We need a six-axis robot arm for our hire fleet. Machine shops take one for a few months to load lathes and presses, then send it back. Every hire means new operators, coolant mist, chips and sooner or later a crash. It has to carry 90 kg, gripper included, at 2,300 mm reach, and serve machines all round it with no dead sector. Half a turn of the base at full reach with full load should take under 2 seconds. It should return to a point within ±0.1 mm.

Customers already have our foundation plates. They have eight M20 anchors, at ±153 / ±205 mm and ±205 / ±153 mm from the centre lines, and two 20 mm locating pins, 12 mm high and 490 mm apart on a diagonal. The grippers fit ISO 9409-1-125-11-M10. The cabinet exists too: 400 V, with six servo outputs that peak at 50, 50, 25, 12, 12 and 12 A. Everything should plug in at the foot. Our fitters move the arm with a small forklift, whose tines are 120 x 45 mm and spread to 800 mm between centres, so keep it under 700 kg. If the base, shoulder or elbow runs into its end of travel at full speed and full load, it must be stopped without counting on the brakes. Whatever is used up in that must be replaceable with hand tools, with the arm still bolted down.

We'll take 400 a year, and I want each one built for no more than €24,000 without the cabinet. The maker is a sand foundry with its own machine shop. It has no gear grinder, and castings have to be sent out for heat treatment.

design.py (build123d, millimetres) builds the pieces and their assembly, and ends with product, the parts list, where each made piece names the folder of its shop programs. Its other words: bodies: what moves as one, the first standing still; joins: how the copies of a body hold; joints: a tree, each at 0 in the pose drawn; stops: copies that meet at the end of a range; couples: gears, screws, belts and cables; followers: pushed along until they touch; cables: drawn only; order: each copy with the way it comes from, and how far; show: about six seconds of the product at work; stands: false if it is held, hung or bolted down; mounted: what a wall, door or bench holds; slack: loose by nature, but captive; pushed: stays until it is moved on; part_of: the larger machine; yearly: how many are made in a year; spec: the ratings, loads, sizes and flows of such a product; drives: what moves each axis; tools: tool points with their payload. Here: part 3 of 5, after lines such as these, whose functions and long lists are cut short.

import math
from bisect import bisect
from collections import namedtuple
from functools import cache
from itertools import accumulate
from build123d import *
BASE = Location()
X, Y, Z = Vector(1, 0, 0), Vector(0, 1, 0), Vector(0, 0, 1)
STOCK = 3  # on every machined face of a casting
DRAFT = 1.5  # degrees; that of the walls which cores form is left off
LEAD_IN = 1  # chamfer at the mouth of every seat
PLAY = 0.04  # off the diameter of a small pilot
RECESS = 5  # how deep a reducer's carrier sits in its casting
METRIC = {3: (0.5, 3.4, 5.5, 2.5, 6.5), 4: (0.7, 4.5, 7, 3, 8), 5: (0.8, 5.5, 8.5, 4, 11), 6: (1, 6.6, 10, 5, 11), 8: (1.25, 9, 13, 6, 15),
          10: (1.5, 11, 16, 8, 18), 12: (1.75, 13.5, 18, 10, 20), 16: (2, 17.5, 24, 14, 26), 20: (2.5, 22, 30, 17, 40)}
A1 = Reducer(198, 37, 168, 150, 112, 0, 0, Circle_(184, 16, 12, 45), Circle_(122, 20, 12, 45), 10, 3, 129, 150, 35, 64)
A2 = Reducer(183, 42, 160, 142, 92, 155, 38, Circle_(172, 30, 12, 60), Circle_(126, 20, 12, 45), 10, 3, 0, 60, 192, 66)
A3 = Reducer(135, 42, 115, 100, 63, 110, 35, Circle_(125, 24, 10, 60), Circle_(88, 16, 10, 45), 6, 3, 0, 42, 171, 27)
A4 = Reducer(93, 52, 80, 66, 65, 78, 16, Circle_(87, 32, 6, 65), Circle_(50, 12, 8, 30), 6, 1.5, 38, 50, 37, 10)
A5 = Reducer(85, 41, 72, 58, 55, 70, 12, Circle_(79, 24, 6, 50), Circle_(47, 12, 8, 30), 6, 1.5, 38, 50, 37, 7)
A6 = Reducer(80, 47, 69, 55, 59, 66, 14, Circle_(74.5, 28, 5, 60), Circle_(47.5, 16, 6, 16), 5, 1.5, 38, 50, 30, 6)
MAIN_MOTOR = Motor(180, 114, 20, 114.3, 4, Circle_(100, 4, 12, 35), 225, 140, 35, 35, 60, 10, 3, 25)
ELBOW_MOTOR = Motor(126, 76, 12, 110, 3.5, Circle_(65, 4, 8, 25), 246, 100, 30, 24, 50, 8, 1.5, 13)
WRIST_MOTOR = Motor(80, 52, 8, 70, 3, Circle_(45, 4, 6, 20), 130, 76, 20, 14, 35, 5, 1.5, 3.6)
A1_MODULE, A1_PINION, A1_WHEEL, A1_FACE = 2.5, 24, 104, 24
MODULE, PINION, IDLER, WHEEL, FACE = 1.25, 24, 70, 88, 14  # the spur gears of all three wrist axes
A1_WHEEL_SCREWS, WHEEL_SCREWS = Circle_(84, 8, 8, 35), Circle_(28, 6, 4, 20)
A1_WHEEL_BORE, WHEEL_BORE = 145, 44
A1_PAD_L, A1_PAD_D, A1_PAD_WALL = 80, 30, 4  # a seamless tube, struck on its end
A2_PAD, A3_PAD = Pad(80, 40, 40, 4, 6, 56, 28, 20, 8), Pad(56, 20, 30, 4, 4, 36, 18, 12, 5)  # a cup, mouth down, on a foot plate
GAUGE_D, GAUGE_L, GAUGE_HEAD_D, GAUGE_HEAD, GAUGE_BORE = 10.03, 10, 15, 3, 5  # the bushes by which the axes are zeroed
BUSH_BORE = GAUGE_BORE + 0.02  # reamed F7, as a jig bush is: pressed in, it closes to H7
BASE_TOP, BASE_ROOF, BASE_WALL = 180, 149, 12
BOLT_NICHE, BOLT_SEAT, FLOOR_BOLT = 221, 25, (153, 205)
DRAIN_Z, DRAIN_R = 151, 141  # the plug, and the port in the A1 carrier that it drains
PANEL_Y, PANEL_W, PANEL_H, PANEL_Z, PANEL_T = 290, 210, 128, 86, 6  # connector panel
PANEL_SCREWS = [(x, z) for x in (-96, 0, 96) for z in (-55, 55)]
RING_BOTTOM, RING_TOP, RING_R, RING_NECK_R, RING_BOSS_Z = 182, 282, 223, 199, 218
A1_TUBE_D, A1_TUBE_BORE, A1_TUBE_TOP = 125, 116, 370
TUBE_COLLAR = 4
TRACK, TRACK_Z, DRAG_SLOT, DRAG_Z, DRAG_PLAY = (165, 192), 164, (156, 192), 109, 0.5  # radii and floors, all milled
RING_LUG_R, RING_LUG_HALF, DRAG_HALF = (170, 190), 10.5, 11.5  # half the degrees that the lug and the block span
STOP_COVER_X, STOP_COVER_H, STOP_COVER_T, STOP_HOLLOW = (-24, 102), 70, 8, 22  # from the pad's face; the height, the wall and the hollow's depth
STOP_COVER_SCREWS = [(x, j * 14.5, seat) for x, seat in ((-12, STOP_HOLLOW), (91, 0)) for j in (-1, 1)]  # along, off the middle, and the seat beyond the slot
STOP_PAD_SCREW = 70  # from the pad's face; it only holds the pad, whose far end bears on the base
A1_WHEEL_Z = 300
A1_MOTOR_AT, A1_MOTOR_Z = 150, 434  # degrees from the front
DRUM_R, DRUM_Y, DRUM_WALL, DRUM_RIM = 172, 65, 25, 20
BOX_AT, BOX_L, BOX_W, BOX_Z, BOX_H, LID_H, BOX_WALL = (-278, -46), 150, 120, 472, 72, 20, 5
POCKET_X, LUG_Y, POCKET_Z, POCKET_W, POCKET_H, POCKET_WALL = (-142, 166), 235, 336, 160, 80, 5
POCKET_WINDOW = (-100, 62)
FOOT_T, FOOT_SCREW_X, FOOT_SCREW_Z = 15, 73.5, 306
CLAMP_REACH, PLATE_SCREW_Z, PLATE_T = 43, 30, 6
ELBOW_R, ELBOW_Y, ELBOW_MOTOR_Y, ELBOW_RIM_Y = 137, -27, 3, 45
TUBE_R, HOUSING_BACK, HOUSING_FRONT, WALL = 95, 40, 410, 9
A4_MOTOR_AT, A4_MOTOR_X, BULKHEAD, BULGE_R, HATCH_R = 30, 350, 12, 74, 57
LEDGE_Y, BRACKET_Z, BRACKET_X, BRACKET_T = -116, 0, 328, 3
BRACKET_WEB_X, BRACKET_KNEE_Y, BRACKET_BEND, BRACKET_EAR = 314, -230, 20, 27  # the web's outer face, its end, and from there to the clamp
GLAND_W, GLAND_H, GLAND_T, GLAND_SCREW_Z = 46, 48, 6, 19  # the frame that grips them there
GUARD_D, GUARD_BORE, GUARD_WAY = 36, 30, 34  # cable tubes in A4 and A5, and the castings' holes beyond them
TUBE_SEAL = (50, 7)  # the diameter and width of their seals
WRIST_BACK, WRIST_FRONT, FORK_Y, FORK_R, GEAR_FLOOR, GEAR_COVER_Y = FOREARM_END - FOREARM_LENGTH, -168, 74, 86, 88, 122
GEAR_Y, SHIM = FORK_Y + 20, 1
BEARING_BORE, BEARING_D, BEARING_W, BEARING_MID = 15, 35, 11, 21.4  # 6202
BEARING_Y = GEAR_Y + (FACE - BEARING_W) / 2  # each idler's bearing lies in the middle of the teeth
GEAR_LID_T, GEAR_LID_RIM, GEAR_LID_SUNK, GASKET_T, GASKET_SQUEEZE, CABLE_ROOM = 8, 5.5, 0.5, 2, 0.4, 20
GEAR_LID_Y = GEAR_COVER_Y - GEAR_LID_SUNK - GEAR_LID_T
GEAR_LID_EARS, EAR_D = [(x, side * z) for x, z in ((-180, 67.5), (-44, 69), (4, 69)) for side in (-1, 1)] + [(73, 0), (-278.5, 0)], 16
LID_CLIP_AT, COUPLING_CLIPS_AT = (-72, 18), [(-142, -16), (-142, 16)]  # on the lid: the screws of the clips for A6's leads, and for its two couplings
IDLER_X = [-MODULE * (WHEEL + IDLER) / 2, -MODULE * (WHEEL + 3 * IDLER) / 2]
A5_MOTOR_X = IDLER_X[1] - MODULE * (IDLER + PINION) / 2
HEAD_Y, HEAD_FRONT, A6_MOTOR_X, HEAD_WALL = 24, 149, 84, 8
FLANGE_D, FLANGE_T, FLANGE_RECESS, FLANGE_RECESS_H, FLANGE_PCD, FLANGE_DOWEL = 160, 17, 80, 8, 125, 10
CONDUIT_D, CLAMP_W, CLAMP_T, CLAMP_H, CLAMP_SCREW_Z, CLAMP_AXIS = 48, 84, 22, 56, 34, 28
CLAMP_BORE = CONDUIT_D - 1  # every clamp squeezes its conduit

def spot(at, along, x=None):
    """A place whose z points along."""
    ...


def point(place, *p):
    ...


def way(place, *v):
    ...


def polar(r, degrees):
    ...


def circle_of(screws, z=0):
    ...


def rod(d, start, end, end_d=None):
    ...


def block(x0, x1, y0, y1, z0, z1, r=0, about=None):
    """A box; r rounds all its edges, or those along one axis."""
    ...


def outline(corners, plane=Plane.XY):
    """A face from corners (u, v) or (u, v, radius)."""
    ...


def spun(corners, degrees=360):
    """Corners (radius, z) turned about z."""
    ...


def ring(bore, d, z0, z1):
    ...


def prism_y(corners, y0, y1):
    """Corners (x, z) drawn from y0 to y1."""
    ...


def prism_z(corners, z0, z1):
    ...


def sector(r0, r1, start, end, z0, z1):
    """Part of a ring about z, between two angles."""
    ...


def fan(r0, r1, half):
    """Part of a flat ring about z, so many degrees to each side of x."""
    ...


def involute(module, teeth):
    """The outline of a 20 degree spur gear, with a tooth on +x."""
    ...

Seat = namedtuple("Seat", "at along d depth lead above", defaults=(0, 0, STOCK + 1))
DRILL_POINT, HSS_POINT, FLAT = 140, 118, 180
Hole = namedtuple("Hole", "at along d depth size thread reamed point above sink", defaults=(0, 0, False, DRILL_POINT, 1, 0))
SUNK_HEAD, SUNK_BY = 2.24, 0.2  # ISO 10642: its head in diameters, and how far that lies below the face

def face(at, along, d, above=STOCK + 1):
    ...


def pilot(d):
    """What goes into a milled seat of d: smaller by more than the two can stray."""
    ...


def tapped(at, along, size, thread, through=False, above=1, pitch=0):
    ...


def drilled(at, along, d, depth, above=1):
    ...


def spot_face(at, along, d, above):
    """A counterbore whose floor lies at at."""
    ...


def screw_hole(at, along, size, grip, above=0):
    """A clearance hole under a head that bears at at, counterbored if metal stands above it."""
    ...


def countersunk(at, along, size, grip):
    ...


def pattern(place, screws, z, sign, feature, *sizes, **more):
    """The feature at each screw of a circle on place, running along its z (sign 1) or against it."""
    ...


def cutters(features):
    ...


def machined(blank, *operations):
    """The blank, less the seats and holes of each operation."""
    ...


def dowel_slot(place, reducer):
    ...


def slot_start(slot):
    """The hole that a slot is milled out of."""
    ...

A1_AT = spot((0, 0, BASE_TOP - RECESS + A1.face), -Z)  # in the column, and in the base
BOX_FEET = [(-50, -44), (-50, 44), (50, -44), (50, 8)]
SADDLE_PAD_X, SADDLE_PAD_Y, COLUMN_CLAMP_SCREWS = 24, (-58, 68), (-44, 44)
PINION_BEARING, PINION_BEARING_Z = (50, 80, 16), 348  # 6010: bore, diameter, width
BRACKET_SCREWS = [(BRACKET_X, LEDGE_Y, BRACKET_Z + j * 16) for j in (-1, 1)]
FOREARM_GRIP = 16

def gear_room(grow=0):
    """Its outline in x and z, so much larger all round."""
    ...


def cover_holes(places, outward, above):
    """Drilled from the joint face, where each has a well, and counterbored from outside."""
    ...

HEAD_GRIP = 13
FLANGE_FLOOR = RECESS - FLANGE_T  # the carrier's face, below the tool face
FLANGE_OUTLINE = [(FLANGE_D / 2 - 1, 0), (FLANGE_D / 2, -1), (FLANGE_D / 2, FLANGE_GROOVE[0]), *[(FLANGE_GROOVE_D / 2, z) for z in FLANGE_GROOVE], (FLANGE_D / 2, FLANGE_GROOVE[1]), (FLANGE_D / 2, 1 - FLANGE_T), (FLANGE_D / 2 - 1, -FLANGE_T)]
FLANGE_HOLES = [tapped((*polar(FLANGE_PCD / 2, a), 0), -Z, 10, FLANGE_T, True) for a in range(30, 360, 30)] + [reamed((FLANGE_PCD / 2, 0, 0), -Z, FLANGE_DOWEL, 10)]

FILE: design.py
FLANGE_GRIP = 5
FLANGE_HOLES += pattern(BASE, A6.carrier_screws, FLANGE_FLOOR + FLANGE_GRIP, -1, screw_hole, 6, FLANGE_GRIP, -FLANGE_FLOOR - FLANGE_GRIP + 1)
FLANGE_DOWEL_SLOT = dowel_slot(Pos(0, 0, FLANGE_FLOOR - A6.face), A6)
FLANGE_HOLES += [slot_start(FLANGE_DOWEL_SLOT)]


def make_tool_flange():
    """ISO 9409-1-125-11-M10; z = 0 is the tool face. The carrier centres it, a dowel clocks it, and its sixteen screws hold about 1500 N m by friction."""
    with BuildPart() as part:
        with BuildSketch(Plane.XZ):
            Polygon((0, -FLANGE_RECESS_H), (FLANGE_RECESS / 2, -FLANGE_RECESS_H), (FLANGE_RECESS / 2, -1), (FLANGE_RECESS / 2 + 1, 0), *FLANGE_OUTLINE,
                    (A6.carrier_r + 1, -FLANGE_T), (A6.carrier_r, 1 - FLANGE_T), (A6.carrier_r, FLANGE_FLOOR), (0, FLANGE_FLOOR), align=None)
        revolve(axis=Axis.Z)
    return machined(part.part, [FLANGE_DOWEL_SLOT], FLANGE_HOLES)


A1_TUBE_LENGTH = A1_TUBE_TOP - (BASE_TOP - RECESS - TUBE_COLLAR)
A4_TUBE_LENGTH = HOUSING_FRONT + A4.face + TUBE_COLLAR - A4_MOTOR_X + 2
A5_TUBE_LENGTH = GEAR_COVER_Y + 1 - (HEAD_Y - RECESS - TUBE_COLLAR)
SEAL_LEADS = {A1_TUBE_D: (2.75, 10), GUARD_D: (1.5, 5)}  # DIN 3760: how deep and how long the lead-in of each shaft is


def tube_outline(d, inside, collar, length):
    """A cable tube: its collar is caught between a carrier and the casting on it, and its other end is a seal's track."""
    r, rim, bore_r, (deep, long) = (d - PLAY) / 2, collar / 2 - 0.1, inside / 2, SEAL_LEADS[d]
    return [(bore_r + LEAD_IN, 0), (rim, 0), (rim, TUBE_COLLAR), (r, TUBE_COLLAR), (r, length - long), (r - deep, length), (bore_r + 0.5, length), (bore_r, length - 0.5), (bore_r, LEAD_IN)]


A1_TUBE = (A1_TUBE_D, A1_TUBE_BORE, A1_TUBE_D + 16, A1_TUBE_LENGTH)
A4_TUBE, A5_TUBE = ((GUARD_D, GUARD_BORE, GUARD_D + 10, length) for length in (A4_TUBE_LENGTH, A5_TUBE_LENGTH))


def turned(corners):
    with BuildPart() as part:
        with BuildSketch(Plane.XZ):
            Polygon(*corners, align=None)
        revolve(axis=Axis.Z)
    return part.part


def make_a1_guard_tube():
    return turned(tube_outline(*A1_TUBE))


def make_a4_guard_tube():
    return turned(tube_outline(*A4_TUBE))


def make_a5_guard_tube():
    return turned(tube_outline(*A5_TUBE))


def keyway(motor):
    """DIN 6885: its width, and how far it reaches from the axis."""
    return motor.key, motor.shaft / 2 + {5: 2.3, 8: 3.3, 10: 3.3}[motor.key]


def bore_profile(d, length, lead=0.5):
    return [(0, 0), (d / 2 + lead, 0), (d / 2, lead), (d / 2, length - lead), (d / 2 + lead, length), (0, length)]


def wheel_holes(screws, width):
    return pattern(BASE, screws, width, -1, drilled, METRIC[screws.size][1], width + 1)


def wheel(module, teeth, width, inside, screws):
    with BuildPart() as part:
        extrude(involute(module, teeth), width, dir=Z)
        add(spun(bore_profile(inside, width)), mode=Mode.SUBTRACT)
    return machined(part.part, wheel_holes(screws, width))


def make_a1_wheel():
    return wheel(A1_MODULE, A1_WHEEL, A1_FACE, A1_WHEEL_BORE, A1_WHEEL_SCREWS)


def make_wrist_wheel():
    return wheel(MODULE, WHEEL, FACE, WHEEL_BORE, WHEEL_SCREWS)


PINION_W = FACE + 2


def make_wrist_pinion():
    width, reach = keyway(WRIST_MOTOR)
    with BuildPart() as part:
        extrude(involute(MODULE, PINION), PINION_W, dir=Z)
        add([spun(bore_profile(WRIST_MOTOR.shaft, PINION_W)), block(0, reach, -width / 2, width / 2, -1, PINION_W + 1)], mode=Mode.SUBTRACT)
    return part.part


A1_PINION_TOP, A1_PINION_FOOT, A1_PINION_COLLAR = 10, A1_WHEEL_Z - 1, 53.5  # how far it ends from the motor's flange, its other end, its bearing's shoulder
A1_PINION_L, A1_PINION_BORE = A1_MOTOR_Z - A1_PINION_TOP - A1_PINION_FOOT, MAIN_MOTOR.shaft_h - A1_PINION_TOP + 8
JOURNAL_Z, JOURNAL_R, SHANK_R = PINION_BEARING_Z - A1_PINION_FOOT, PINION_BEARING[0] / 2 + 0.005, PINION_BEARING[0] / 2 - 0.2  # k5, and above the circlip
CLIP_Z, CLIP_GROOVE = JOURNAL_Z + PINION_BEARING[2], (47, 2.15)  # DIN 471, 50 x 2
A1_PINION_SIDE = [(SHANK_R - 1, A1_PINION_L), (SHANK_R, A1_PINION_L - 1), (SHANK_R, CLIP_Z + 2), (JOURNAL_R, CLIP_Z + 0.5), (JOURNAL_R, JOURNAL_Z), (A1_PINION_COLLAR / 2, JOURNAL_Z), (A1_PINION_COLLAR / 2, A1_FACE + 2)]
DRAW_BOLT_Z, KEYWAY_Z = 14, A1_PINION_L - MAIN_MOTOR.shaft_h + A1_PINION_TOP + 1
CHIP_HOLE = drilled((SHANK_R, 0, KEYWAY_Z), -X, 12, SHANK_R - 10)  # the keyway runs out in it


def make_a1_pinion():
    """Teeth at z = 0. A bolt draws it onto the shoulder of the motor's keyed shaft, and a bearing just above the teeth takes their load."""
    width, reach = keyway(MAIN_MOTOR)
    _, clear, _, _, sink = METRIC[12]
    with BuildPart() as part:
        extrude(involute(A1_MODULE, A1_PINION), A1_FACE + 2, dir=Z)
        add(spun([(0, A1_PINION_L), *A1_PINION_SIDE, (0, A1_FACE + 2)]))
        add(ring(CLIP_GROOVE[0], 60, CLIP_Z, CLIP_Z + CLIP_GROOVE[1]), mode=Mode.SUBTRACT)
        add(cutters([Seat(Vector(0, 0, A1_PINION_L), -Z, MAIN_MOTOR.shaft, A1_PINION_BORE, LEAD_IN / 2)]), mode=Mode.SUBTRACT)
        add([rod(clear, (0, 0, 0), (0, 0, A1_PINION_L)), rod(sink, (0, 0, 0), (0, 0, DRAW_BOLT_Z)), block(0, reach, -width / 2, width / 2, KEYWAY_Z, A1_PINION_L + 1)], mode=Mode.SUBTRACT)
    return machined(part.part, [CHIP_HOLE])


IDLER_LIP, IDLER_SEAT, IDLER_RIM, IDLER_GROOVE = 30, BEARING_D - 0.02, 3, (37, 1.6)  # N6; the groove for DIN 472, 35 x 1.5
IDLER_W = BEARING_W + 2 * IDLER_RIM


def make_idler():
    """Its bearing is caught between a lip and a circlip."""
    with BuildPart() as part:
        extrude(involute(MODULE, IDLER), IDLER_W, dir=Z)
        add([rod(IDLER_LIP, (0, 0, 0), (0, 0, IDLER_W)), *cutters([Seat(Vector(0, 0, IDLER_W), -Z, IDLER_SEAT, IDLER_W - IDLER_RIM, 0.3)])], mode=Mode.SUBTRACT)
        add(rod(IDLER_GROOVE[0], (0, 0, IDLER_W - IDLER_RIM), (0, 0, IDLER_W - IDLER_RIM + IDLER_GROOVE[1])), mode=Mode.SUBTRACT)
    return part.part


AXLE_HEAD, AXLE_HEAD_D, AXLE_L, AXLE_BORE, AXLE_D = GEAR_LID_Y - BEARING_Y - BEARING_W, 20, BEARING_W + SHIM + 4.5, METRIC[6][1], BEARING_BORE - 0.02
AXLE_PILOT, AXLE_TOP = 12, AXLE_HEAD + 3
AXLE_SIDE = [(AXLE_D / 2 - 0.5, -AXLE_L), (AXLE_D / 2, 0.5 - AXLE_L), (AXLE_D / 2, 0), (AXLE_HEAD_D / 2, 0), (AXLE_HEAD_D / 2, AXLE_HEAD)]
AXLE_END = [(pilot(AXLE_PILOT) / 2 - 0.5, AXLE_TOP), (pilot(AXLE_PILOT) / 2, AXLE_TOP - 0.5), (pilot(AXLE_PILOT) / 2, AXLE_HEAD)]


def make_idler_axle():
    """z = 0 bears on the bearing's inner ring, and the head carries and locates the gear lid."""
    return turned([(AXLE_BORE / 2, -AXLE_L), *AXLE_SIDE, *AXLE_END[::-1], (AXLE_BORE / 2, AXLE_TOP)])


GEAR_LID_GAP = 0.5  # between the lid and its rebate
GEAR_LID_BORE, PINION_ROOM = GUARD_D + 8, (A5_MOTOR_X, 14, 3.5)  # behind the seal; x, diameter and depth of the room for the pinion's screw
GEAR_LID_SEATS = [Seat(Vector(), Z, *TUBE_SEAL, LEAD_IN / 2)]
GEAR_LID_HOLES = [spot_face((x, 0, 3.5), Z, AXLE_PILOT, 4.5) for x in IDLER_X] + [spot_face((PINION_ROOM[0], 0, PINION_ROOM[2]), Z, PINION_ROOM[1], 4.5)]

GEAR_LID_HOLES += [drilled((x, 0, 0), Z, AXLE_BORE, GEAR_LID_T + 0.1) for x in IDLER_X] + [countersunk((*p, GEAR_LID_T), -Z, 4, GEAR_LID_T) for p in GEAR_LID_EARS]
GEAR_LID_HOLES += [tapped((*p, GEAR_LID_T), -Z, 6, GEAR_LID_T, True) for p in (LID_CLIP_AT, *COUPLING_CLIPS_AT)]


def gear_lid_blank():
    with BuildPart() as part:
        with BuildSketch():
            add(gear_room(GEAR_LID_RIM - GEAR_LID_GAP))
            with Locations(*GEAR_LID_EARS):
                Circle(EAR_D / 2)
            Circle(GEAR_LID_BORE / 2, mode=Mode.SUBTRACT)
        extrude(amount=GEAR_LID_T)
    return part.part


def make_gear_lid():
    """Shuts the A5 gears' room, and holds the seal on the cable tube; z = 0 faces the gears."""
    return machined(gear_lid_blank(), GEAR_LID_SEATS, GEAR_LID_HOLES)


def make_lid_gasket():
    with BuildPart() as part:
        with BuildSketch():
            add(gear_room(GEAR_LID_RIM - GEAR_LID_GAP))
            add(gear_room(), mode=Mode.SUBTRACT)
        extrude(amount=GASKET_T)
    return part.part


DRAG_H = RING_BOTTOM - DRAG_PLAY - DRAG_Z


def make_drag_stop():
    """Slides in grease between the slot's floor and the ring, which keep it from cocking; the ring's lug meets its top, and the pads the rest."""
    with BuildPart() as part:
        extrude(Rot(0, 0, 90) * fan(DRAG_SLOT[0] + DRAG_PLAY, DRAG_SLOT[1] - DRAG_PLAY, DRAG_HALF), DRAG_H, dir=Z)
        fillet(part.edges().filter_by(Axis.Z), 2)
    return part.part


STOP_PAD_HOLES = [drilled((STOP_PAD_SCREW, 0, A1_PAD_D / 2), -Z, METRIC[6][1], A1_PAD_D + 1)]


def make_stop_pad():
    """A crush tube. It is screwed to its cover, and comes out with it."""
    with BuildPart() as part:
        with BuildSketch(Plane.YZ):
            Circle(A1_PAD_D / 2)
            Circle(A1_PAD_D / 2 - A1_PAD_WALL, mode=Mode.SUBTRACT)
        extrude(amount=A1_PAD_L)
    return machined(part.part, STOP_PAD_HOLES)


def cup_holes(pad):
    """From under the foot plate: the cup's bore, and the screws' holes."""
    return [Hole(Vector(), Z, pad.bore, pad.h - pad.head, point=FLAT), *[drilled((i * pad.pitch / 2, 0, 0), Z, METRIC[pad.screw][1], pad.plate + 1) for i in (-1, 1)]]


def crush_cup(pad):
    """The blow falls on its head, and its wall folds outward."""
    with BuildPart() as part:
        with BuildSketch():
            Rectangle(pad.length, pad.width)
        extrude(amount=pad.plate)
        with BuildSketch():
            Circle(pad.d / 2)
        extrude(amount=pad.h)
    return machined(part.part, cup_holes(pad))


def make_buffer_80():
    return crush_cup(A2_PAD)


def make_buffer_56():
    return crush_cup(A3_PAD)


STOP_COVER_TOP, STOP_STEP_X, STOP_RIM, STOP_TONGUE, STOP_CORNER = STOP_HOLLOW + STOP_COVER_T, 83, 4, 16, 7
STOP_COVER_HOLES = [drilled((x, y, seat), Z, METRIC[8][1], STOP_COVER_T + 1) for x, y, seat in STOP_COVER_SCREWS] + [tapped((STOP_PAD_SCREW, 0, 0), Z, 6, 11)]


def stop_hollow():
    """Its plan. It is open toward the near foot, and leaves two rims, the far wall and a tongue for the pad's screw."""
    half, end = STOP_COVER_H / 2 - STOP_RIM, STOP_STEP_X - 6
    with BuildSketch() as plan:
        add(outline([(STOP_COVER_X[0], -half), (end, -half), (end, half), (STOP_COVER_X[0], half)]))
        with Locations((STOP_PAD_SCREW + STOP_TONGUE / 2, 0)):
            SlotCenterToCenter(STOP_TONGUE, STOP_TONGUE, mode=Mode.SUBTRACT)
        fillet(plan.vertices().group_by(Axis.X)[-1], STOP_CORNER)
    return plan.face()


def make_stop_cover():
    """Shuts a notch of the base; turned round, it shuts the other. The pad lies on z = 0."""
    (near, far), half = STOP_COVER_X, STOP_COVER_H / 2
    with BuildPart() as part:
        add(prism_y([(0, 0), (far, 0), (far, STOP_COVER_T), (STOP_STEP_X, STOP_COVER_T), (STOP_STEP_X, STOP_COVER_TOP), (near, STOP_COVER_TOP), (near, STOP_HOLLOW), (0, STOP_HOLLOW)], -half, half))
        extrude(stop_hollow(), STOP_HOLLOW, dir=Z, mode=Mode.SUBTRACT)
    return machined(part.part, STOP_COVER_HOLES)


GAUGE_SIDE = [(GAUGE_D / 2 - 0.5, -GAUGE_L), (GAUGE_D / 2, 1 - GAUGE_L), (GAUGE_D / 2, 0), (GAUGE_HEAD_D / 2, 0), (GAUGE_HEAD_D / 2, GAUGE_HEAD)]


# Each axis is zeroed between reamed holes on its two links:
#   A1   at 150, a pin passes the bush in the base's rim into the hole in the ring's stop lug
#   A2   at -90, a pin passes the bush in the drum's post into that of the link's hub
#   A3   at 112, a pin passes the bush in the link's eye into that of the elbow housing
#   A4   at 0, a bar with three pins in line enters the elbow housing's bush and the two holes of the forearm's lug
#   A5   at 0, a jig on the tool flange is pinned to the wrist body's bush
#   A6   at 0, the same jig, clocked by the flange's pin hole, is pinned to the swivel head's bush
def make_gauge_bush():
    return turned([(BUSH_BORE / 2, -GAUGE_L), *GAUGE_SIDE, (BUSH_BORE / 2, GAUGE_HEAD)])


# ---------------------------------------------------------------- fork pockets, brackets, plates

POCKET_R, WINDOW_H = 10, POCKET_H - 24
FOOT_EDGE = [(102, POCKET_Z - 11), (102, FOOT_SCREW_Z - 19), (45, FOOT_SCREW_Z - 19), (45, POCKET_Z - 11)]
FOOT_OUTLINE = [(POCKET_X[1], POCKET_Z + POCKET_H), (POCKET_X[1], POCKET_Z - 11), *FOOT_EDGE, *[(-x, z) for x, z in FOOT_EDGE[::-1]], (POCKET_X[0], POCKET_Z - 11), (POCKET_X[0], POCKET_Z + POCKET_H)]


def make_fork_pocket():
    """Rectangular tube 160 x 80 x 5; the wall at +y lies on the foot."""
    with BuildPart() as part:
        with BuildSketch(Plane.YZ.offset(POCKET_X[0])):
            RectangleRounded(POCKET_W, POCKET_H, POCKET_R)
            RectangleRounded(POCKET_W - 2 * POCKET_WALL, POCKET_H - 2 * POCKET_WALL, POCKET_R - POCKET_WALL, mode=Mode.SUBTRACT)
        extrude(amount=POCKET_X[1] - POCKET_X[0])
        with BuildSketch(Plane.XZ.offset(-POCKET_W / 2)):
            with Locations((sum(POCKET_WINDOW) / 2, 0)):
                RectangleRounded(POCKET_WINDOW[1] - POCKET_WINDOW[0], WINDOW_H, 8)
        extrude(amount=POCKET_WALL + 1, mode=Mode.SUBTRACT)
    return part.part


def make_pocket_foot():
    """As high as the tube, so that the welds above and below take the fork's moment as a couple."""
    with BuildPart() as part:
        with BuildSketch():
            Polygon(*FOOT_OUTLINE[::-1], align=None)
            with Locations((sum(POCKET_WINDOW) / 2, POCKET_Z + POCKET_H / 2)):
                RectangleRounded(POCKET_WINDOW[1] - POCKET_WINDOW[0], WINDOW_H, 8, mode=Mode.SUBTRACT)
            with Locations((-FOOT_SCREW_X, FOOT_SCREW_Z), (FOOT_SCREW_X, FOOT_SCREW_Z)):
                Circle(METRIC[16][1] / 2, mode=Mode.SUBTRACT)
        extrude(amount=FOOT_T)
    return part.part


PLATE_X, PLATE_W = (-18, CLAMP_REACH + 10), 88
PLATE_THREADS = [tapped((CLAMP_REACH, y, PLATE_T), -Z, 6, PLATE_T, True) for y in (-PLATE_SCREW_Z, PLATE_SCREW_Z)]


def make_clamp_plate():
    """Carries a conduit clamp in the mouth of a cable pocket."""
    with BuildPart() as part:
        with BuildSketch():
            with Locations((sum(PLATE_X) / 2, 0)):
                RectangleRounded(PLATE_X[1] - PLATE_X[0], PLATE_W, 4)
            with GridLocations(0, 2 * CLAMP_SCREW_Z, 1, 2):
                Circle(METRIC[6][1] / 2, mode=Mode.SUBTRACT)
        extrude(amount=PLATE_T)
    return machined(part.part, PLATE_THREADS)


BRACKET_R, BRACKET_W, BRACKET_TOE = 3, 54, BRACKET_X + 10
# the ear's outer face from the knee: x along it, z outward
EAR = spot((BRACKET_WEB_X, BRACKET_KNEE_Y, BRACKET_Z), (*polar(1, -BRACKET_BEND), 0), (*polar(1, -90 - BRACKET_BEND), 0))
EAR_SIDE = [(3, BRACKET_W / 2), (BRACKET_EAR - 8, CLAMP_W / 2), (BRACKET_EAR + 8, CLAMP_W / 2), (BRACKET_EAR + CLAMP_T / 2 + 1, CLAMP_W / 2 - 4)]


def make_conduit_bracket():
    """Its foot lies on the elbow housing's ledge. Its ear aims the conduit outward, past the link arm's flank."""
    t, web, shift = BRACKET_T, BRACKET_WEB_X, BRACKET_T * math.tan(math.radians(BRACKET_BEND / 2))
    outer, inner = ((p.X, p.Y) for p in (point(EAR, EAR_SIDE[0][0], 0, z) for z in (0, -t)))
    with BuildPart() as part:
        add(prism_z([(BRACKET_TOE, LEDGE_Y), (web - t, LEDGE_Y, BRACKET_R + t), (web - t, BRACKET_KNEE_Y + shift, BRACKET_R), inner, outer,
                     (web, BRACKET_KNEE_Y, BRACKET_R + t), (web, LEDGE_Y - t, BRACKET_R), (BRACKET_TOE, LEDGE_Y - t)], BRACKET_Z - BRACKET_W / 2, BRACKET_Z + BRACKET_W / 2))
        add(EAR * prism_z(EAR_SIDE + [(x, -y) for x, y in EAR_SIDE[::-1]], -t, 0))
        add([rod(METRIC[6][1], p, Vector(p) - Y * t) for p in BRACKET_SCREWS], mode=Mode.SUBTRACT)
        add([EAR * rod(METRIC[6][1], (BRACKET_EAR, y, 0), (BRACKET_EAR, y, -t)) for y in (-CLAMP_SCREW_Z, CLAMP_SCREW_Z)], mode=Mode.SUBTRACT)
    return part.part


SADDLE_FOOT = 6 - CLAMP_BORE / 2
SADDLE_SIDE = [(54, -CLAMP_BORE / 2), (54, SADDLE_FOOT), (34, SADDLE_FOOT), (34, 12), (18, 28)]
COLUMN_CLAMP_T = 20
COLUMN_CLAMP_HOLES = [drilled((y, SADDLE_FOOT, COLUMN_CLAMP_T / 2), -Y, 9, 7) for y in COLUMN_CLAMP_SCREWS]


def make_column_clamp():
    """A saddle that squeezes the end of the lower conduit, which runs along z, onto the column's pad."""
    with BuildPart() as part:
        with BuildSketch():
            Polygon(*SADDLE_SIDE, *[(-x, y) for x, y in SADDLE_SIDE[::-1]], align=None)
            with Locations((0, -CLAMP_BORE / 2)):
                SlotCenterToCenter(CLAMP_BORE, CLAMP_BORE, rotation=90, mode=Mode.SUBTRACT)
        extrude(amount=COLUMN_CLAMP_T)
    return machined(part.part, COLUMN_CLAMP_HOLES)


MOTOR_SOCKET, DATA_SOCKET, EARTH_STUD = (0, -20), (-40, 25), (50, 25)  # on the panel, whose y runs down
MOTOR_SOCKET_SIZE, DATA_SOCKET_D = (112, 35), 25  # cut-outs for a size 24 B housing and for M25 x 1.5
MOTOR_SOCKET_SCREWS = [(MOTOR_SOCKET[0] + i * 65, MOTOR_SOCKET[1] + j * 16) for i in (-1, 1) for j in (-1, 1)]
PANEL_THREADS = [tapped((*p, PANEL_T), -Z, 4, PANEL_T, True) for p in MOTOR_SOCKET_SCREWS]


def make_connector_panel():
    with BuildPart() as part:
        with BuildSketch():
            RectangleRounded(PANEL_W, PANEL_H, 8)
            with Locations(MOTOR_SOCKET):
                RectangleRounded(*MOTOR_SOCKET_SIZE, 3, mode=Mode.SUBTRACT)
            with Locations(DATA_SOCKET):
                Circle(DATA_SOCKET_D / 2 + 0.2, mode=Mode.SUBTRACT)
            with Locations(*PANEL_SCREWS, EARTH_STUD):
                Circle(3.3, mode=Mode.SUBTRACT)
        extrude(amount=PANEL_T)
    return machined(part.part, PANEL_THREADS)


# ---------------------------------------------------------------- electronics box

BOX_CORNER = 8
LID_SCREWS = [(i * (BOX_L / 2 - 9), j * (BOX_W / 2 - 9)) for i in (-1, 1) for j in (-1, 1)]
BOARD_L, BOARD_W, BOARD_T, BOARD_Z = 128, 82, 1.6, BOX_WALL + 14
BOARD_SCREWS = [(i * 59, j * 30) for i in (-1, 1) for j in (-1, 1)]
ENTRY_AT, ENTRY_SIZE, ENTRY_R = (8, 48), (52, 24), 6  # y, z of a window that the leads' plugs pass
BOX_CABLES = [(ENTRY_AT[0] + y, ENTRY_AT[1] + z) for row, z in (((-18, -6, 6), -6), ((-18, -6, 6, 18), 6)) for y in row]
RESOLVER_ENTRIES, DATA_ENTRY = (2, 6, 0, 3, 4, 5), 1
BOARD_PLUGS, BOARD_PLUG_H = [(44 if z < ENTRY_AT[1] else 18, y) for y, z in BOX_CABLES], 6


def box_outline():
    return outline([(i * BOX_L / 2, j * BOX_W / 2, BOX_CORNER) for i, j in ((-1, -1), (1, -1), (1, 1), (-1, 1))])


@cache
def box_casting():
    with BuildPart() as part:
        extrude(Pos(0, 0, BOX_H + STOCK) * box_outline(), BOX_H + STOCK, dir=-Z, taper=DRAFT)
        with BuildSketch(Plane.XY.offset(BOX_H + STOCK)) as mouth:
            Rectangle(BOX_L - 2 * BOX_WALL, BOX_W - 2 * BOX_WALL)
            with Locations(*[(x * 1.1, y * 1.1) for x, y in LID_SCREWS]):
                RectangleRounded(26, 23, 7, mode=Mode.SUBTRACT)
        extrude(amount=BOX_WALL - BOX_H - STOCK, taper=DRAFT, mode=Mode.SUBTRACT)
        add([rod(11, (x, y, BOX_WALL - 1), (x, y, BOARD_Z), 9) for x, y in BOARD_SCREWS])
    return part.part


BOX_SEATS = [face((0, 0, BOX_H), -Z, 220)]
BOX_LID_HOLES = [tapped((*p, BOX_H), -Z, 5, 12) for p in LID_SCREWS]
BOX_JIG = [h for p in BOX_FEET for h in screw_hole((*p, BOX_WALL - 0.5), -Z, 6, BOX_WALL, 2)] + [tapped((*p, BOARD_Z), -Z, 3, 8) for p in BOARD_SCREWS]
ENTRY = spot((BOX_L / 2, *ENTRY_AT), X)


def make_electronics_box():
    with BuildPart() as part:
        add(box_casting())
        with BuildSketch(ENTRY):
            RectangleRounded(*ENTRY_SIZE, ENTRY_R)
        extrude(amount=-BOX_WALL - 2, mode=Mode.SUBTRACT)
    return machined(part.part, BOX_SEATS, BOX_LID_HOLES + BOX_JIG)


@cache
def lid_casting():
    with BuildPart() as part:
        extrude(Pos(0, 0, -STOCK) * box_outline(), LID_H + STOCK, dir=Z, taper=DRAFT)
        chamfer(part.faces().sort_by(Axis.Z)[-1].edges(), 2)
        with BuildSketch(Plane.XY.offset(-STOCK)):
            Rectangle(BOX_L - 2 * BOX_WALL, BOX_W - 2 * BOX_WALL)
            with Locations(*[(x * 1.1, y * 1.1) for x, y in LID_SCREWS]):
                RectangleRounded(30, 27, 7, mode=Mode.SUBTRACT)
        extrude(amount=LID_H + STOCK - BOX_WALL, taper=DRAFT, mode=Mode.SUBTRACT)
    return part.part


LID_JIG = cover_holes([(*p, 0) for p in LID_SCREWS], Z, LID_H)


def make_box_lid():
    return machined(lid_casting(), [face((0, 0, 0), Z, 220)], LID_JIG)


def make_resolver_board():
    """Its lamp is for service, and is seen with the lid off."""
    with BuildPart() as part:
        with BuildSketch():
            Rectangle(BOARD_L, BOARD_W)
            with Locations(*BOARD_SCREWS):
                Circle(1.6, mode=Mode.SUBTRACT)
        extrude(amount=BOARD_T)
    return part.part


# ---------------------------------------------------------------- bought: reducers

SEAL_GAP, RUNNING = 4, 0.03
A1_INPUT_SEAT = A1_AT.position.Z - A1_WHEEL_Z
# where each hollow reducer's input flange takes its wheel: z, the wheel's bore, its screws
INPUT_SEATS = {A1: (A1_INPUT_SEAT, A1_WHEEL_BORE, A1_WHEEL_SCREWS), A4: (A4_MOTOR_X + 34 - HOUSING_FRONT, WHEEL_BORE, WHEEL_SCREWS),
               A5: (FORK_Y - GEAR_Y, WHEEL_BORE, WHEEL_SCREWS), A6: (A6_MOTOR_X + 34 - HEAD_FRONT, WHEEL_BORE, WHEEL_SCREWS)}
DIRECT = {A2: (MAIN_MOTOR, DRUM_WALL - RECESS), A3: (ELBOW_MOTOR, ELBOW_MOTOR_Y - ELBOW_Y - RECESS)}  # the motor on the axis, and the wall between it and the carrier
# Their input gears have no bearings: each is drawn onto its motor's shoulder by a bolt, goes in with the motor, and floats in the teeth
INPUT_PLAY, INPUT_END_PLAY, DRAW_BOLTS = 0.5, 1.5, {MAIN_MOTOR: (80, 22), ELBOW_MOTOR: (50, 16)}  # each bolt's length, and how much of it is in the shaft


def groove(r, z, sign, cord):
    """For an O-ring in the face at z; sign: the way into the metal."""
    return ring(2 * r - 1.35 * cord, 2 * r + 1.35 * cord, *sorted((z, z + sign * 0.78 * cord)))


def case_ring_r(reducer):
    return reducer.back_r + 1.5 + reducer.cord if reducer.back_r else reducer.body_r + 5


def carrier_ring_r(reducer):
    """Inside the carrier's screws, and inside those of a motor on the axis."""
    return reducer.input_d / 2 + 40 if reducer in DIRECT else reducer.carrier_screws.r - reducer.carrier_screws.size - 4


def collar_ring_r(reducer):
    return reducer.bore / 2 + 1 + 2 * reducer.cord / 3


TUBED, DRAIN_RING = (A1, A4, A5), (5.25, 1.5)  # those with a guard tube; radius and cord of the O-ring round A1's drain


def case_ports(reducer):
    """Fill and drain of a reducer that holds its own oil, z outward."""
    turns = [k * reducer.case_screws.count // 8 * 360 / reducer.case_screws.count for k in (-1, -3)]
    return [spot((*polar(reducer.band_r - 0.5, a), reducer.band_h / 2), (*polar(1, a), 0), Z) for a in turns] * (reducer in DIRECT)


def bearing_size(reducer):
    """Width and depth of a main bearing, and where the two begin."""
    width = round((reducer.face + reducer.back_h) / 7)
    return width, round(reducer.carrier_r / 16), (6 - reducer.back_h, reducer.face - RECESS - 12 - width)


def reducer_case(reducer):
    r, screws, inside, end = reducer, reducer.case_screws, reducer.carrier_r + SEAL_GAP, reducer.face - RECESS - 3
    width, _, starts = bearing_size(r)
    back = pilot(2 * r.back_r) / 2
    outside = [(back - 1, -r.back_h), (back, 1 - r.back_h), (back, 0), (r.band_r - 1, 0), (r.band_r, 1), (r.band_r, r.band_h - 1), (r.band_r - 1, r.band_h), (r.body_r, r.band_h), (r.body_r, end)]
    if not r.back_r:  # let into the A1 ring
        outside = [(pilot(2 * x) / 2, z) for x, z in outside[3:]]
    pins = [(inside, starts[1]), (r.carrier_r + 0.5, starts[1]), (r.carrier_r + 0.5, starts[0] + width), (inside, starts[0] + width)]
    with BuildPart() as part:
        rear = [(inside, 3 - r.back_h), (0, 3 - r.back_h), (0, -r.back_h)] if r in DIRECT else [(inside, -r.back_h)]
        add(spun([*rear, *outside, (inside, end), *pins]))
        add(groove(case_ring_r(r), 0, 1, r.cord) if r.back_r else groove(case_ring_r(r), r.band_h, -1, r.cord), mode=Mode.SUBTRACT)
        add([rod(METRIC[screws.size][1], (x, y, -1), (x, y, r.band_h + 1)) for x, y, _ in circle_of(screws)], mode=Mode.SUBTRACT)
        for port in case_ports(r):
            add([port * rod(8, (0, 0, 1), (0, 0, -10)), port * rod(5, (0, 0, 0), (0, 0, r.carrier_r - r.band_r))], mode=Mode.SUBTRACT)
        if not r.back_r:
            add([rod(METRIC[screws.size][4], (x, y, -1), (x, y, screws.size + 1)) for x, y, _ in circle_of(screws)], mode=Mode.SUBTRACT)
    return part.part


CARRIER_GRIPS = {A1: 24, A2: DRUM_WALL - RECESS, A3: ELBOW_MOTOR_Y - ELBOW_Y - RECESS, A4: FOREARM_GRIP, A5: HEAD_GRIP, A6: FLANGE_GRIP}


def carrier_threads(reducer):
    screws = reducer.carrier_screws
    return [(screws.size, p, (*p[:2], reducer.face - screws.length + CARRIER_GRIPS[reducer] - 3)) for p in circle_of(screws, reducer.face)]


def reducer_carrier(reducer):
    r, outer, inner = reducer, pilot(2 * reducer.carrier_r) / 2, reducer.input_d / 2 + (INPUT_PLAY if reducer in DIRECT else RUNNING)
    width, depth, starts = bearing_size(r)
    with BuildPart() as part:
        add(spun([(inner, 3.5 - r.back_h), (outer, 3.5 - r.back_h), (outer, r.face - 1), (outer - 1, r.face), *([(r.bore / 2, r.face), (r.bore / 2, r.face - 5), (inner, r.face - 5)] if r.bore else [(inner, r.face)])]))
        add([ring(2 * (r.carrier_r - depth), 2 * r.carrier_r + 2, z - RUNNING, z + width + RUNNING) for z in starts], mode=Mode.SUBTRACT)
        add(groove(carrier_ring_r(r), r.face, -1, r.cord), mode=Mode.SUBTRACT)
        if r not in DIRECT:
            add(ring(r.input_d, r.input_d + 8, 10 - RUNNING, 24 + RUNNING), mode=Mode.SUBTRACT)
        add([rod(*t) for t in carrier_threads(r)], mode=Mode.SUBTRACT)
        if r in TUBED:
            add(groove(collar_ring_r(r), r.face, -1, r.cord), mode=Mode.SUBTRACT)
        if r is A1:  # its drain
            add([Pos(0, DRAIN_R) * groove(DRAIN_RING[0], r.face, -1, DRAIN_RING[1]), rod(6, (0, DRAIN_R, r.face), (0, DRAIN_R, r.face - 22))], mode=Mode.SUBTRACT)
        add(rod(r.dowel, (r.carrier_screws.r, 0, r.face), (r.carrier_screws.r, 0, r.face - r.dowel)), mode=Mode.SUBTRACT)
    return part.part


def input_threads(reducer):
    z, _, screws = INPUT_SEATS[reducer]
    return [(screws.size, p, (*p[:2], z + (12 if reducer is A1 else 7))) for p in circle_of(screws, z)]


def draw_bolt_seat(motor):
    """Where its head bears, from the motor's flange."""
    length, inside = DRAW_BOLTS[motor]
    return motor.shaft_h + length - inside


def reducer_input(reducer):
    r, outer = reducer, reducer.input_d / 2
    collar = [(outer, 10), (outer + 3.5, 10), (outer + 3.5, 24), (outer, 24)]
    with BuildPart() as part:
        if r in DIRECT:
            motor, wall = DIRECT[r]
            width, reach = keyway(motor)
            _, clear, _, _, sink = METRIC[CENTRE_THREADS[motor][0]]
            tip, seat, floor, end = 3 + INPUT_END_PLAY - r.back_h, *(r.face + wall - z for z in (draw_bolt_seat(motor), motor.shaft_h + 1, SHAFT_SHOULDER))
            add(spun([(sink / 2, tip), (outer - LEAD_IN, tip), (outer, tip + LEAD_IN), (outer, end), (motor.shaft / 2 + 0.5, end), (motor.shaft / 2, end - 0.5), (motor.shaft / 2, floor),
                      (clear / 2, floor), (clear / 2, seat), (sink / 2, seat)]))
            add(block(0, reach, -width / 2, width / 2, floor, end + 1), mode=Mode.SUBTRACT)
        else:
            z, spigot, screws = INPUT_SEATS[r]
            rim, back = screws.r + screws.size + 2, z + (12 if r is A1 else 7)
            add(spun([(r.bore / 2, z - 8), (spigot / 2 - PLAY / 2, z - 8), (spigot / 2 - PLAY / 2, z), (rim, z), (rim, back), (outer, back), *collar, (outer, r.face - 6), (r.bore / 2, r.face - 6)]))
            add([rod(*t) for t in input_threads(r)], mode=Mode.SUBTRACT)
    return part.part


def main_bearing(reducer):
    width, depth, _ = bearing_size(reducer)
    with BuildPart() as part:
        add(ring(2 * (reducer.carrier_r - depth + RUNNING), 2 * (reducer.carrier_r + SEAL_GAP), 0, width))
    return part.part


def lip_seal(shaft, d, width):
    with BuildPart() as part:
        add(spun([(shaft / 2, 0), (d / 2, 0), (d / 2, width), (d / 2 - 1.2, width), (d / 2 - 1.2, width / 3), (shaft / 2 + 1.2, width / 3), (shaft / 2 + 1.2, width - 1), (shaft / 2, width - 1)]))
    return part.part


def reducer_seal(reducer):
    return lip_seal(pilot(2 * reducer.carrier_r), 2 * (reducer.carrier_r + SEAL_GAP), 7)


# ---------------------------------------------------------------- bought: motors and plugs

SHAFT_PLAY, SHAFT_SHOULDER = 0.01, 10  # of a pinion or input gear on a motor's keyed shaft; from the flange to where that of A1, A2 or A3 bears
# DIN 332 D: the thread in a shaft's end, where that is, and its depth; the wrist's washer bears on the pinion
CENTRE_THREADS = {WRIST_MOTOR: (5, WRIST_MOTOR.shaft_h - 0.5, 12.5), ELBOW_MOTOR: (8, ELBOW_MOTOR.shaft_h, 19), MAIN_MOTOR: (12, MAIN_MOTOR.shaft_h, 28)}
Plug = namedtuple("Plug", "thread d length rise")
# M40, M23 and M15 angle plugs. A power plug and a signal plug differ in insert and coding, drawn as the size of the part that enters: neither fits the other's socket.
POWER_PLUG, BIG_PLUG, SMALL_PLUG = Plug(20, 40, 80, 28), Plug(16, 24, 74, 20), Plug(10, 15, 22, 11)
BIG_SIGNAL_PLUG, SMALL_SIGNAL_PLUG = BIG_PLUG._replace(thread=12), SMALL_PLUG._replace(thread=8)
PLUGS = {MAIN_MOTOR: (POWER_PLUG, BIG_SIGNAL_PLUG), ELBOW_MOTOR: (BIG_PLUG, BIG_SIGNAL_PLUG), WRIST_MOTOR: (SMALL_PLUG, SMALL_SIGNAL_PLUG)}


def motor_sockets(motor):
    """The power socket and the resolver's, z outward, x the way that the cable leaves."""
    back = -motor.length
    if motor is WRIST_MOTOR:
        return [spot((0, y, back - motor.cap_h), -Z, X) for y in (-10, 10)]
    if motor is ELBOW_MOTOR:
        return [spot((motor.side / 2 + 14, y, back + z), X, (0, *polar(1, a))) for y, z, a in ((24, 10, 135), (-20, -13, 122))]
    return [spot((motor.side / 2 + 6, y, back + 28), X, Z) for y in (-24, 24)]

def motor_room(motor):
    """Radius of the rotor, and the z of its ends, of the brake and of the resolver."""
    return round(motor.side * 0.26), -motor.plate - 8, -motor.length * 0.68, -motor.length * 0.72, -motor.length * 0.94, -motor.length - motor.cap_h + 12


def motor_stator(motor):
    m, half, notch = motor, motor.side / 2, polar(motor.screws.r, 45)[0] - METRIC[motor.screws.size][2] / 2 - 2
    rotor_r, front, back, brake, brake_end, resolver = motor_room(m)
    sockets = list(zip(motor_sockets(m), PLUGS[m]))
    with BuildPart() as part:
        with BuildSketch():
            Rectangle(m.side, m.side)
            Circle(m.corner_r, mode=Mode.INTERSECT)
            with PolarLocations(m.screws.r, 4, 45):
                Circle(METRIC[m.screws.size][1] / 2, mode=Mode.SUBTRACT)
        extrude(amount=-m.plate)
        with BuildSketch(Plane.XY.offset(-m.plate)) as stack:
            Rectangle(m.side, 2 * notch)
            Rectangle(2 * notch, m.side)
            chamfer(stack.vertices(), m.side / 45)
        extrude(amount=m.plate - m.length * 0.76)
        with BuildSketch(Plane.XY.offset(-m.length * 0.76)):
            Rectangle(m.side - 4, m.side - 4)
            Rectangle(2 * math.sqrt(2) * notch + 4, 2 * math.sqrt(2) * notch + 4, rotation=45, mode=Mode.INTERSECT)
        extrude(amount=-m.length * 0.24)
        add(spun([(0, 1 - m.length), (m.cap_d / 2, 1 - m.length), (m.cap_d / 2 - 2, -m.length - m.cap_h, 4), (0, -m.length - m.cap_h)]))
        add(spun([(0, 0), (pilot(m.pilot) / 2, 0), (pilot(m.pilot) / 2, m.pilot_h - 0.5), (m.pilot / 2 - 0.5, m.pilot_h), (0, m.pilot_h)]))
        if m is not WRIST_MOTOR:
            add([s * rod(plug.d + 4, (0, 0, -45), (0, 0, 0)) for s, plug in sockets])
        add([s * rod(plug.thread, (0, 0, -8), (0, 0, 0)) for s, plug in sockets], mode=Mode.SUBTRACT)
        journal = m.shaft / 2 + 2 + RUNNING
        add(spun([(0, m.pilot_h), (journal, m.pilot_h), (journal, front + RUNNING), (rotor_r + 1, front + RUNNING), (rotor_r + 1, back - RUNNING), (journal, back - RUNNING), (journal, brake),
                  (rotor_r + 4, brake), (rotor_r + 4, brake_end), (rotor_r * 0.7, brake_end), (rotor_r * 0.7, resolver), (0, resolver)]), mode=Mode.SUBTRACT)
        add(groove(motor_ring_r(m), 0, -1, m.cord), mode=Mode.SUBTRACT)
    return part.part


def motor_ring_r(motor):
    return motor.pilot / 2 + 1.5 + motor.cord


def motor_rotor(motor):
    m, journal = motor, motor.shaft / 2 + 2
    rotor_r, front, back, _, _, resolver = motor_room(m)
    width, reach = keyway(m)
    shoulder = m.shaft_h - PINION_W if m is WRIST_MOTOR else SHAFT_SHOULDER
    r, (thread, end, depth) = (m.shaft - SHAFT_PLAY) / 2, CENTRE_THREADS[m]
    centre = [(0, end - depth), (thread / 2, end - depth), (thread / 2, end)]
    with BuildPart() as part:
        add(spun([*centre, (r - 0.5, end), (r, end - 0.5), (r, shoulder), (journal, shoulder), (journal, front),
                  (rotor_r, front), (rotor_r, back), (journal, back), (journal, resolver + 1), (0, resolver + 1)]))
        add(block(r - 3, reach - 0.3, PLAY / 4 - width / 2, width / 2 - PLAY / 4, shoulder + 1, m.shaft_h - 2))  # DIN 6885 key
    return part.part


def motor_brake(motor):
    rotor_r, _, _, brake, brake_end, _ = motor_room(motor)
    with BuildPart() as part:
        add(ring(motor.shaft + 5, 2 * rotor_r + 8, brake_end, brake))
    return part.part


def motor_resolver(motor):
    rotor_r, _, _, _, brake_end, resolver = motor_room(motor)
    with BuildPart() as part:
        add(ring(motor.shaft + 5, 1.4 * rotor_r, resolver, min(resolver + 18, brake_end)))
    return part.part


def angle_plug(plug):
    with BuildPart() as part:
        add([rod(plug.thread, (0, 0, -7), (0, 0, 0)), rod(plug.d - 3, (0, 0, 0), (0, 0, plug.rise))])
        add(spot((0, 0, plug.rise), X) * spun([(0, -plug.d * 0.8), (plug.d / 2, -plug.d * 0.8, 2), (plug.d / 2, plug.length * 0.55), (plug.d / 2 - 1, plug.length * 0.55), (plug.d / 2 - 1, plug.length * 0.6),
                                                (plug.d / 2, plug.length * 0.6), (plug.d / 2, plug.length), (0, plug.length)]))
    return part.part


# ---------------------------------------------------------------- bought: standard parts


def hexagon(across_flats, z0, z1):
    return prism_z([polar(across_flats / math.sqrt(3), 60 * k) for k in range(6)], z0, z1)


def cap_screw(size, length):
    _, _, head, key, _ = METRIC[size]
    tip = min(0.6, 0.12 * size)
    with BuildPart() as part:
        add(spun([(0, -length), (size / 2 - tip, -length), (size / 2, tip - length), (size / 2, 0), (head / 2, 0), (head / 2, 0.9 * size), (head * 0.45, size), (0, size)]))
        add(hexagon(key, 0.45 * size, size), mode=Mode.SUBTRACT)
    return part.part


def sunk_screw(size, length):
    head, tip = SUNK_HEAD * size / 2, min(0.6, 0.1 * size)
    with BuildPart() as part:
        add(spun([(0, -length), (size / 2 - tip, -length), (size / 2, tip - length), (size / 2, size / 2 - head), (head, 0), (0, 0)]))
        add(hexagon(METRIC[size - 1][3], -0.4 * size, 0), mode=Mode.SUBTRACT)
    return part.part


def set_screw(size, length):
    with BuildPart() as part:
        add(spun([(0, -length), (size / 2 - 0.6, -length), (size / 2, 0.6 - length), (size / 2, 0), (0, 0)]))
        add(hexagon(size / 2, -0.4 * length, 0), mode=Mode.SUBTRACT)
    return part.part


def hex_bolt():
    """Drawn as far as the floor's face; its shank goes on into the foundation"""
    with BuildPart() as part:
        add(hexagon(30, 0, 12.5))
        add(spun([(0, 0), (15, 0), (17.4, 1.9), (17.4, 10.6), (15, 12.5), (0, 12.5)]), mode=Mode.INTERSECT)
        add(rod(20, (0, 0, -BOLT_SEAT - 3), (0, 0, 0)))
    return part.part


def hex_nut():
    with BuildPart() as part:
        add(hexagon(10, 0, 5.2))
        Cylinder(3, 12, mode=Mode.SUBTRACT)
    return part.part


def washer(inside, d, thickness):
    with BuildPart() as part:
        add(ring(inside, d, 0, thickness))
    return part.part


def bearing_ring(which):
    """Of the A1 pinion's bearing, whose outer ring floats in its seat. The balls are drawn as a band on the inner ring"""
    inside, d, width = PINION_BEARING
    back, gap = (inside / 2, 0) if which == "inner" else (d / 2, RUNNING)
    return turned([(back, 0), (30 + gap, 0), (30 + gap, 4 - gap), (36 + gap, 4 - gap), (36 + gap, width - 4 + gap), (30 + gap, width - 4 + gap), (30 + gap, width), (back, width)])


def dowel(d):
    with BuildPart() as part:
        add(spun([(0, 0), (0.4 * d, 0), (d / 2, 0.1 * d), (d / 2, 1.9 * d), (0.4 * d, 2 * d), (0, 2 * d)]))
    return part.part


def circlip(inside, d, thickness):
    """As it sits in its groove; its eyes are left off"""
    with BuildPart() as part:
        add(sector(inside / 2, d / 2, 10, 350, 0, thickness))
    return part.part


def stud_buffer(buffer):
    with BuildPart() as part:
        add(spun([(0, -buffer.length), (buffer.stud / 2, -buffer.length), (buffer.stud / 2, 0), (buffer.d / 2, 0), (buffer.d / 2, buffer.h, 2), (0, buffer.h)]))
    return part.part


def o_ring(r, cord):
    with BuildPart() as part:
        Torus(r, cord / 2)
    return part.part


def screw_plug():
    with BuildPart() as part:
        add(spun([(0, -12), (8, -12), (8, 0), (10.5, 0), (10.5, 3, 0.5), (0, 3)]))
        add(hexagon(8, -4.5, 3), mode=Mode.SUBTRACT)
    return part.part


def conduit_clamp():
    """z = 0 lies on its plate; the conduit runs along x. It is sold as two ribbed halves and drawn as one"""
    with BuildPart() as part:
        add(block(-CLAMP_T / 2, CLAMP_T / 2, -CLAMP_W / 2, CLAMP_W / 2, 0, CLAMP_H, 4, Axis.X))
        add(rod(CLAMP_BORE, (-20, 0, CLAMP_AXIS), (20, 0, CLAMP_AXIS)), mode=Mode.SUBTRACT)
        add([rod(6, (0, y, 0), (0, y, 16)) for y in (-CLAMP_SCREW_Z, CLAMP_SCREW_Z)], mode=Mode.SUBTRACT)
    return part.part


CLIP_D, CLIP_REACH, SMALL_CLIP_D, SMALL_CLIP_REACH = 19, 21, 13, 18


def cable_clip(d, reach):
    """z = 0 lies on the casting; the cables run along y."""
    with BuildPart() as part:
        add([block(-7, reach, -8, 8, 0, 2), rod(d + 3, (reach, -8, d / 2 + 1.6), (reach, 8, d / 2 + 1.6))])
        add([rod(6.6, (0, 0, -1), (0, 0, 3)), rod(d, (reach, -9, d / 2 + 1.6), (reach, 9, d / 2 + 1.6))], mode=Mode.SUBTRACT)
    return part.part


STEM_CLIP_D, STEM_CLIP_H, STEM_THREAD = 15, 27, 16  # its bore, and how far the middle of that stands off


def stem_clip():
    """z = 0 lies on the casting, and a screw enters there; the cables run along y."""
    with BuildPart() as part:
        add([rod(10, (0, 0, 0), (0, 0, STEM_CLIP_H)), rod(STEM_CLIP_D + 3, (0, -8, STEM_CLIP_H), (0, 8, STEM_CLIP_H))])
        add([rod(6, (0, 0, 0), (0, 0, STEM_THREAD)), rod(STEM_CLIP_D, (0, -9, STEM_CLIP_H), (0, 9, STEM_CLIP_H))], mode=Mode.SUBTRACT)
    return part.part


SOCKET_DEPTH = 22


def motor_socket():
    with BuildPart() as part:
        add([block(-70, 70, -21.5, 21.5, 0, 4, 4, Axis.Z), block(-60, 60, -21.5, 21.5, 4, 29, 4, Axis.Z), block(-52, 52, -17, 17, -SOCKET_DEPTH, 0, 3, Axis.Z)])
        add(block(-56, 56, -17.5, 17.5, 12, 29, 2, Axis.Z), mode=Mode.SUBTRACT)
        add([rod(4.5, (x - MOTOR_SOCKET[0], y - MOTOR_SOCKET[1], -1), (x - MOTOR_SOCKET[0], y - MOTOR_SOCKET[1], 5)) for x, y in MOTOR_SOCKET_SCREWS], mode=Mode.SUBTRACT)
    return part.part


def data_socket():
    with BuildPart() as part:
        add(spun([(0, -SOCKET_DEPTH), (DATA_SOCKET_D / 2, -SOCKET_DEPTH), (DATA_SOCKET_D / 2, 0), (15, 0), (15, 3), (11.5, 3), (11.5, 20), (9, 20), (9, 8), (0, 8)]))
    return part.part


def socket_nut():
    with BuildPart() as part:
        add(hexagon(30, 0, 4))
        Cylinder(DATA_SOCKET_D / 2, 10, mode=Mode.SUBTRACT)
    return part.part


def cable_lug():
    with BuildPart() as part:
        add([ring(6.4, 12, 0, 1.5), block(4.5, 12, -3, 3, 0, 1.5), rod(6, (11, 0, 3), (20, 0, 3))])
    return part.part


CONTACT_T = 1  # a toothed washer, pressed flat
RESOLVER_D, WRIST_POWER_D, SQUEEZE = 5, 7, 0.4  # SQUEEZE: how much larger a grommet or seal is than its hole


def cable_entry():
    """It is sold split along its holes and drawn as one"""
    with BuildPart() as part:
        with BuildSketch():
            RectangleRounded(ENTRY_SIZE[0] + 6, ENTRY_SIZE[1] + 6, ENTRY_R + 3)
        extrude(amount=3)
        with BuildSketch():
            RectangleRounded(ENTRY_SIZE[0] + SQUEEZE, ENTRY_SIZE[1] + SQUEEZE, ENTRY_R)
        extrude(amount=-BOX_WALL - 2)
        with Locations(*[(y - ENTRY_AT[0], z - ENTRY_AT[1]) for y, z in BOX_CABLES]):
            Cylinder(RESOLVER_D / 2, 20, mode=Mode.SUBTRACT)
    return part.part


def edge_bush():
    """Its rounded lip keeps the cables off a guard tube's mouth; the slit by which it goes over them is left out"""
    r = (GUARD_BORE + SQUEEZE) / 2
    with BuildPart() as part:
        add(spun([(r - 1.7, -10), (r, -10), (r, 0), (GUARD_D / 2 - 1, 0), (GUARD_D / 2 - 1, 2), (r - 1.7, 2, 2.5)]))
    return part.part


COUPLING_L = 35  # of each half


def coupling(plug):
    """An in-line socket; z = 0 is its mouth."""
    with BuildPart() as part:
        add(spun([(0, -COUPLING_L), (plug.d / 2, -COUPLING_L, 2), (plug.d / 2, 0), (plug.thread / 2, 0), (plug.thread / 2, -8), (0, -8)]))
    return part.part


def coupling_plug(plug):
    r = plug.d / 2
    with BuildPart() as part:
        add(spun([(0, -7), (plug.thread / 2, -7), (plug.thread / 2, 0), (r + 1, 0), (r + 1, 14), (r, 14), (r, COUPLING_L, 2), (0, COUPLING_L)]))
    return part.part


WRIST_LEAD_D = (WRIST_POWER_D, RESOLVER_D)
GLAND_HOLES = {axis: [(x, 5), (x, -5)] for axis, x in (("A4", 10), ("A5", 0), ("A6", -10))}  # the power lead's and the resolver lead's


def gland_frame():
    """Its halves are drawn together on a rubber insert, which seals and grips each lead; it is drawn as one"""
    with BuildPart() as part:
        with BuildSketch():
            RectangleRounded(GLAND_W, GLAND_H, 5)
            with GridLocations(0, 2 * GLAND_SCREW_Z, 1, 2):
                Circle(METRIC[4][1] / 2, mode=Mode.SUBTRACT)
            for k, d in enumerate(WRIST_LEAD_D):
                with Locations(*[pair[k] for pair in GLAND_HOLES.values()]):
                    Circle(d / 2, mode=Mode.SUBTRACT)
        extrude(amount=GLAND_T)
    return part.part


# ---------------------------------------------------------------- putting it together

PIECES, PLACES, SHAPES, MOTORS, BODIES, JOINS = {}, {}, {}, {}, {"base": []}, []
# The A356 castings are heat-treated to T6 and the iron ones stress-relieved before they are cut; the shop has no step for either
ORANGE, BLACK, IRON, ALLOY, GEAR_STEEL = "#ff6400 paint", "black paint", "ductile iron", "aluminium A356", "case-hardening steel 16MnCr5"


def made(name, material, finish):
    PIECES[name] = {"folder": name.lower().replace(" ", "_"), "material": material, "finish": finish}


def bought(name, sold_as, shape, *sizes, threads=(), male=False, pitch=0, **more):
    PIECES[name], SHAPES[name] = {"bought": sold_as, **more}, lambda: shape(*sizes)
    if threads:
        PIECES[name]["threads"] = [{"male": male, "d": d, "pitch": pitch or METRIC[d][0], "from": list(a), "to": list(b)} for d, a, b in threads]
    return name


def fit(name, body, *places):
    """Sets copies of a piece on a body, and gives their names."""
    known = PLACES.setdefault(name, [])
    names = [f"{name}-{len(known) + k + 1}" for k in range(len(places))]
    known += places
    BODIES.setdefault(body, []).extend(names)
    return names


def put(names, place, travel=60, aside=None):
    """A step of the order: the copies come down the z of place, after coming in from aside."""
    if aside:
        return {"put": names, "path": [list(way(place, 0, 0, travel)), list(aside)]}
    return {"put": names, "from": list(way(place, 0, 0, 1)), "travel": travel}


def group(name, steps):
    return {"group": name, "steps": [{"put": steps[0]["put"]}, *steps[1:]]}


TURNED = Rot(180, 0, 0)


# Every screw and plug is set in anaerobic locker, which also seals the threads that go through into a gear chamber,
# and every cover is bedded in liquid gasket; neither film is drawn
# Only the earth screws and those of the connector panel go in dry, into bare threads.
def screws(size, length, body, place, points, finish="blackened steel", travel=0, aside=None):
    """Cap screws whose heads lie toward the z of place."""
    name = {ORANGE: "Painted screw", "zinc steel": "Plated screw"}.get(finish, "Screw") + f" M{size}x{length}"
    bought(name, f"ISO4762 M{size}x{length}", cap_screw, size, length, finish=finish)
    return put(fit(name, body, *[place * Pos(*p) for p in points]), place, travel or length + 5, aside)


def sunk_screws(size, length, body, place, points):
    name = bought(f"Sunk screw M{size}x{length}", f"ISO10642 M{size}x{length}", sunk_screw, size, length, finish="blackened steel")
    return put(fit(name, body, *[place * Pos(*p) * Pos(0, 0, -SUNK_BY) for p in points]), place, length + 5)
